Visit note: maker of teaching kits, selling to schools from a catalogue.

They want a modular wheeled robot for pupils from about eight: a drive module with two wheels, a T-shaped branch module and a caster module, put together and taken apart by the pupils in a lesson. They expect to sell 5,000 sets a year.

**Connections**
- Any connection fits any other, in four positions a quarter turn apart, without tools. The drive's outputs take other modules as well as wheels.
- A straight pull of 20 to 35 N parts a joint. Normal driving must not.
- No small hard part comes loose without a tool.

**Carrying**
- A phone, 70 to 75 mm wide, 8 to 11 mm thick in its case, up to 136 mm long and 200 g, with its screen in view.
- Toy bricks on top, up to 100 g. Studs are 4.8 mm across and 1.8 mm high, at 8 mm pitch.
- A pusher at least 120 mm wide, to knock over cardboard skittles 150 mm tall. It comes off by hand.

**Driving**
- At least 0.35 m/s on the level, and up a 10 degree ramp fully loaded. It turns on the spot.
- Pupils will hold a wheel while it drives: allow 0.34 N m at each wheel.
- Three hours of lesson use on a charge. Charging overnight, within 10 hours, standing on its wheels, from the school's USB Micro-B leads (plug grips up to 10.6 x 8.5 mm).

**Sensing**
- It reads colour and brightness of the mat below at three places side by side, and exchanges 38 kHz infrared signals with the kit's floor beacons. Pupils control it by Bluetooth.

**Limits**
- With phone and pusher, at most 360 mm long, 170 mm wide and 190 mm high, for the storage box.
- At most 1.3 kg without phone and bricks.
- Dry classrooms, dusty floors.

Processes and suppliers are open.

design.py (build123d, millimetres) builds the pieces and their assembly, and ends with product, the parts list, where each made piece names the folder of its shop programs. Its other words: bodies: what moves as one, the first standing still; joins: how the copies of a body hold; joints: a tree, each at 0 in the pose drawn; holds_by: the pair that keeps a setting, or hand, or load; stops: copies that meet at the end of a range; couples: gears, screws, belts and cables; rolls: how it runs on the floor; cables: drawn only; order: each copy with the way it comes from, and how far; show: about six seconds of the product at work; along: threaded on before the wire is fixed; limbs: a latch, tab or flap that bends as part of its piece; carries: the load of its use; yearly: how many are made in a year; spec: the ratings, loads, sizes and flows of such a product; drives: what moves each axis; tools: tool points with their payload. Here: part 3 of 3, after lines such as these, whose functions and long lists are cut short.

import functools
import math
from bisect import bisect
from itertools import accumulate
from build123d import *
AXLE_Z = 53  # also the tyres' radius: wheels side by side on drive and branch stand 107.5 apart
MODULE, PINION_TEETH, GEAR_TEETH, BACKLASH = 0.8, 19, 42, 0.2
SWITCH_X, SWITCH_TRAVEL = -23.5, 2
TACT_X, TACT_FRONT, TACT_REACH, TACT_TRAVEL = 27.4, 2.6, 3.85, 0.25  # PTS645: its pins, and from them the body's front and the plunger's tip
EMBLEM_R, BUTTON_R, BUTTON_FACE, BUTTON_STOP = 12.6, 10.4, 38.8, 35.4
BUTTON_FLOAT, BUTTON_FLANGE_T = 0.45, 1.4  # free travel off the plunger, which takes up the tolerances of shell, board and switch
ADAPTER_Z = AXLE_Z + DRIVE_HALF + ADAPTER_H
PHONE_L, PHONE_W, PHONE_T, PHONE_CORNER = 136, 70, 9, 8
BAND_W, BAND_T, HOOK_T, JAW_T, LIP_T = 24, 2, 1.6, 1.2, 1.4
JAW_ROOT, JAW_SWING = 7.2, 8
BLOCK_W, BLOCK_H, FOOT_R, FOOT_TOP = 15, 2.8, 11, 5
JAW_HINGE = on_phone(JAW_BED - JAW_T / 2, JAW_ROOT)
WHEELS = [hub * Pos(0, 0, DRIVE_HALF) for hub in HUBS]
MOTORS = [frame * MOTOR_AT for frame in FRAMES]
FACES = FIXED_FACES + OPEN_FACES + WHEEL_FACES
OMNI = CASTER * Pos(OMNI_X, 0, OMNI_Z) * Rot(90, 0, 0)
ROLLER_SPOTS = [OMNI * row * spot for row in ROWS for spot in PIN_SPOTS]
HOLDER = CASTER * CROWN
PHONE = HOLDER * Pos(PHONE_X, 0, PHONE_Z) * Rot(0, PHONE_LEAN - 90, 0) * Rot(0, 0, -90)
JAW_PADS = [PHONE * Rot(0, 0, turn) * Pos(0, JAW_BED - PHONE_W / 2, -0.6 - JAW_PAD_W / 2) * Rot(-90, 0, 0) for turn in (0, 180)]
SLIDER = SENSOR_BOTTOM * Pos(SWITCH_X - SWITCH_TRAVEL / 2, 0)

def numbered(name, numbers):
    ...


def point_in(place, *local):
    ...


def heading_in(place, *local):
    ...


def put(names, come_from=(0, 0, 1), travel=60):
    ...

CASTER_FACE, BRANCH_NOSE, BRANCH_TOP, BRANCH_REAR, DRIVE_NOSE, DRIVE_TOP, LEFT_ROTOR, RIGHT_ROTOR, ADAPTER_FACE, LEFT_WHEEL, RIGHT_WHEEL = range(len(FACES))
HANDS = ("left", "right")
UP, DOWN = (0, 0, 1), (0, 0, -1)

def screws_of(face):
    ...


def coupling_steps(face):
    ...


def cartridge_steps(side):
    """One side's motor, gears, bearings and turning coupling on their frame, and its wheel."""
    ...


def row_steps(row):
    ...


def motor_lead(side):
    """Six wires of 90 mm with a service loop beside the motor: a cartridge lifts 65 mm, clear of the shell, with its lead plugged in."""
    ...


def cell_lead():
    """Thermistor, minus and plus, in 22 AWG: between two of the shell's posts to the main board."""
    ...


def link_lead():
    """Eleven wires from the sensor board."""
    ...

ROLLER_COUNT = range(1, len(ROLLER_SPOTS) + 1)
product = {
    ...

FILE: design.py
    "joints": [
        *[{"name": f"{hand} wheel", "type": "hinge", "on": "chassis", "moves": f"{hand} wheel", "at": point_in(WHEELS[side], 0, 0, 0), "axis": [0, -1, 0]} for side, hand in enumerate(HANDS)],
        *[{"name": f"{hand} rotor", "type": "hinge", "on": "chassis", "moves": f"{hand} rotor", "at": point_in(MOTORS[side], 0, 0, 0), "axis": [0, -1, 0]} for side, hand in enumerate(HANDS)],
        {"name": "caster wheel", "type": "hinge", "on": "chassis", "moves": "caster wheel", "at": point_in(OMNI, 0, 0, 0), "axis": [0, -1, 0]},
        *[{"name": f"roller {k}", "type": "hinge", "on": "caster wheel", "moves": f"roller {k}", "at": point_in(at, 0, 0, 0), "axis": heading_in(at, *UP)} for k, at in zip(ROLLER_COUNT, ROLLER_SPOTS)],
        {"name": "channel button", "type": "slide", "on": "chassis", "moves": "button", "at": [BUTTON_FACE, 0, AXLE_Z], "axis": [-1, 0, 0], "range": [-BUTTON_FLOAT, TACT_TRAVEL], "holds_by": ["Tact plunger-1", "Tact switch-1"]},
        {"name": "power switch", "type": "slide", "on": "chassis", "moves": "slider", "at": point_in(SLIDER, 0, 0, 4), "axis": [1, 0, 0], "range": [0, SWITCH_TRAVEL], "holds_by": ["Switch lever-1", "Power switch-1"]},
    ],
    "stops": [
        {"joint": "channel button", "at": -BUTTON_FLOAT, "between": ["Channel button-1", "Drive lower shell-1"]},
        {"joint": "channel button", "at": TACT_TRAVEL, "between": ["Tact plunger-1", "Tact switch-1"]},
        *[{"joint": "power switch", "at": end, "between": ["Switch lever-1", "Power switch-1"]} for end in (0, SWITCH_TRAVEL)],
    ],
    "couples": [{"follows": f"{hand} rotor", "drive": f"{hand} wheel", "ratio": -GEAR_TEETH / PINION_TEETH, "between": [f"Pinion-{k}", f"Output gear-{k}"]} for k, hand in enumerate(HANDS, 1)],
    "limbs": [{"name": "phone jaw", "of": "Phone holder-1", "box": [[-15, -BAND_W, FOOT_TOP + 0.5], [JAW_HINGE[0], BAND_W, 20]], "at": point_in(HOLDER, JAW_HINGE[0], 0, JAW_HINGE[1]), "axis": heading_in(HOLDER, 0, -1, 0), "range": [0, JAW_SWING], "with": ["Jaw pad-1"]}],
    # 0.1 N m at the gearbox (0.135 at the current limit), 42 : 19 and 92 % in the last stage; 150 rpm gives 68 rpm at the wheel, 0.38 m/s
    "drives": [{"joint": f"{hand} wheel", "by": [f"Gear motor-{k}", f"Motor shaft-{k}"], "rated": 0.2, "peak": 0.27, "speed": 407} for k, hand in enumerate(HANDS, 1)],
    "tools": [{"on": "Adapter top-1", "at": [0, 0, ADAPTER_Z], "payload_kg": 0.1}, {"on": "Phone holder-1", "at": point_in(PHONE, 0, 0, -PHONE_T / 2), "payload_kg": 0.2}],
    "carries": [{"on": ["Adapter top-1"], "newtons": 1}, {"on": ["Phone holder-1"], "newtons": 2}],
    "rolls": {"along": [-1, 0, 0], "wheels": [["left wheel", "Tyre-1"], ["right wheel", "Tyre-2"], ["caster wheel", *numbered("Roller", ROLLER_COUNT)]]},
    # Supply rails:
    #   VBUS  5 V 0.5 A from the USB socket, by the link lead to the charger on the main board, which gives the cell 0.3 A and lights a lamp behind the button
    #   VSYS  3.7 V 3 A from the cell, by the cell lead, a resettable fuse and a MOSFET; both drives at their limit take 2.5 A from a cell at 3.3 V. The power switch opens it, which cuts both drives
    #   VLINK 3.7 V 0.5 A from VSYS, by a resettable fuse of its own and the link lead to the sensor board
    #   +6V   1.1 A from a step-up converter, for two H-bridges that limit each motor to 0.55 A; a suppressor diode holds it under 9 V when the robot is pushed
    #   +3V3  0.15 A from a linear regulator on each board, for the radio controller, the encoders and the sensors
    # Each motor lead: its H-bridge (two wires), +3V3, ground, and two encoder channels to the controller. No brake: the bridge shorts its motor.
    # Cell lead: plus, minus and the thermistor, which the charger watches.
    # Link lead: VBUS, VLINK, two grounds, the power switch, bus and interrupt of the three sensors, the lamps, and the infrared sender and receiver.
    "cables": [*motor_lead(0), *motor_lead(1), *cell_lead(), *link_lead()],
    "order": [
        *map(coupling_steps, range(len(FACES))),
        *cartridge_steps(0), *cartridge_steps(1),
        {"group": "sensor board", "steps": [{"put": ["Sensor board-1"]}, put("Link socket-1", UP, 10), put("USB socket-1", DOWN, 10), put(["Power switch-1", "Switch lever-1"], DOWN, 10), put("Power slider-1", DOWN, 10)]},
        {"group": "main board", "steps": [{"put": ["Main board-1"]}, put(["Motor socket-1", "Motor socket-2", "Link socket-2", "Cell socket-1"], UP, 10), put(["Tact switch-1", "Tact plunger-1"], UP, 10)]},
        {"group": "branch", "steps": [
            {"put": ["Branch shell-2"]},
            put([f"@coupling {face + 1}" for face in (BRANCH_NOSE, BRANCH_TOP, BRANCH_REAR)], (0, -1, 0), 80),
            put("Branch shell-1", (0, -1, 0), 50),
            put(numbered("Branch screw", (1, 2)), (0, -1, 0), 50),
            put(numbered("Branch screw", (3, 4)), (0, 1, 0), 50)]},
        *[{"group": f"roller {k}", "steps": [{"put": [f"Roller-{k}"]}, put(f"Roller pin-{k}", heading_in(at, *UP), 30)]} for k, at in zip(ROLLER_COUNT, ROLLER_SPOTS)],
        {"group": "roller wheel", "steps": [{"put": ["Roller carrier-1"]}, *row_steps(0), *row_steps(1), put("Caster axle-1", (0, -1, 0), 40), put("Caster washer-1", (0, -1, 0), 10), put("Caster washer-2", (0, 1, 0), 10)]},
        {"group": "caster", "steps": [{"put": ["Caster lower shell-1"]}, put("@roller wheel", UP, 70), put(f"@coupling {CASTER_FACE + 1}", UP, 70), put("Caster hood-1", UP, 80), put(numbered("Caster screw", (1, 2)), DOWN, 50)]},
        {"group": "adapter", "steps": [{"put": [f"@coupling {ADAPTER_FACE + 1}"]}, put("Adapter top-1", UP, 20), put(screws_of(ADAPTER_FACE), UP, 20)]},
        {"group": "holder", "steps": [{"put": ["Phone holder-1"]}, *[put(f"Jaw pad-{k}", heading_in(at, *UP), 10) for k, at in enumerate(JAW_PADS, 1)]]},
        {"put": ["Drive lower shell-1"]},
        put("Sensor window-1"), put("Sensor shroud-1"), put("@sensor board"),
        put("Cell cradle-1"), put(numbered("Cradle screw", range(1, 5))), put("Cell pad-1"), put("Cell-1"),
        put("@main board"), put(numbered("Main board screw", range(1, 5))),
        put(["@left cartridge", "@right cartridge"], UP, 80), put("Channel button-1"),
        put(f"@coupling {DRIVE_NOSE + 1}", UP, 80), put(f"@coupling {DRIVE_TOP + 1}", UP, 30),
        put("Drive upper shell-1", UP, 80), put(numbered("Drive screw", range(1, 5))),
        put("@left wheel", (0, -1, 0), 30), put("@right wheel", (0, 1, 0), 30),
        put("@branch", (-1, 0, 0), 30), put("@caster", (-1, 0, 0), 30), put("@adapter", UP, 30),
        put("Scoop-1", UP, 50), put("@holder", UP, 30), put(["Phone-1", "Phone screen-1"], heading_in(PHONE, 1, 0, 0), 100),
    ],
    "show": [
        {"move": {"power switch": SWITCH_TRAVEL}, "seconds": 0.4},
        {"light": True, "seconds": 0.3},
        {"move": {"channel button": TACT_TRAVEL}, "seconds": 0.2},
        {"move": {"channel button": 0}, "seconds": 0.2},
        {"move": {"roll": 500}, "seconds": 2.5},
        {"move": {"roll": 0}, "seconds": 2.5},
    ],
    "spec": {
        "size": [319, 148, 164],
        "grams": 1070,
        "loads": [{"joint": f"{hand} wheel", "newton_metres": 0.34} for hand in HANDS],  # a child holds the wheel
        "volts": 3.7,
        "run_hours": 3,
    },
}
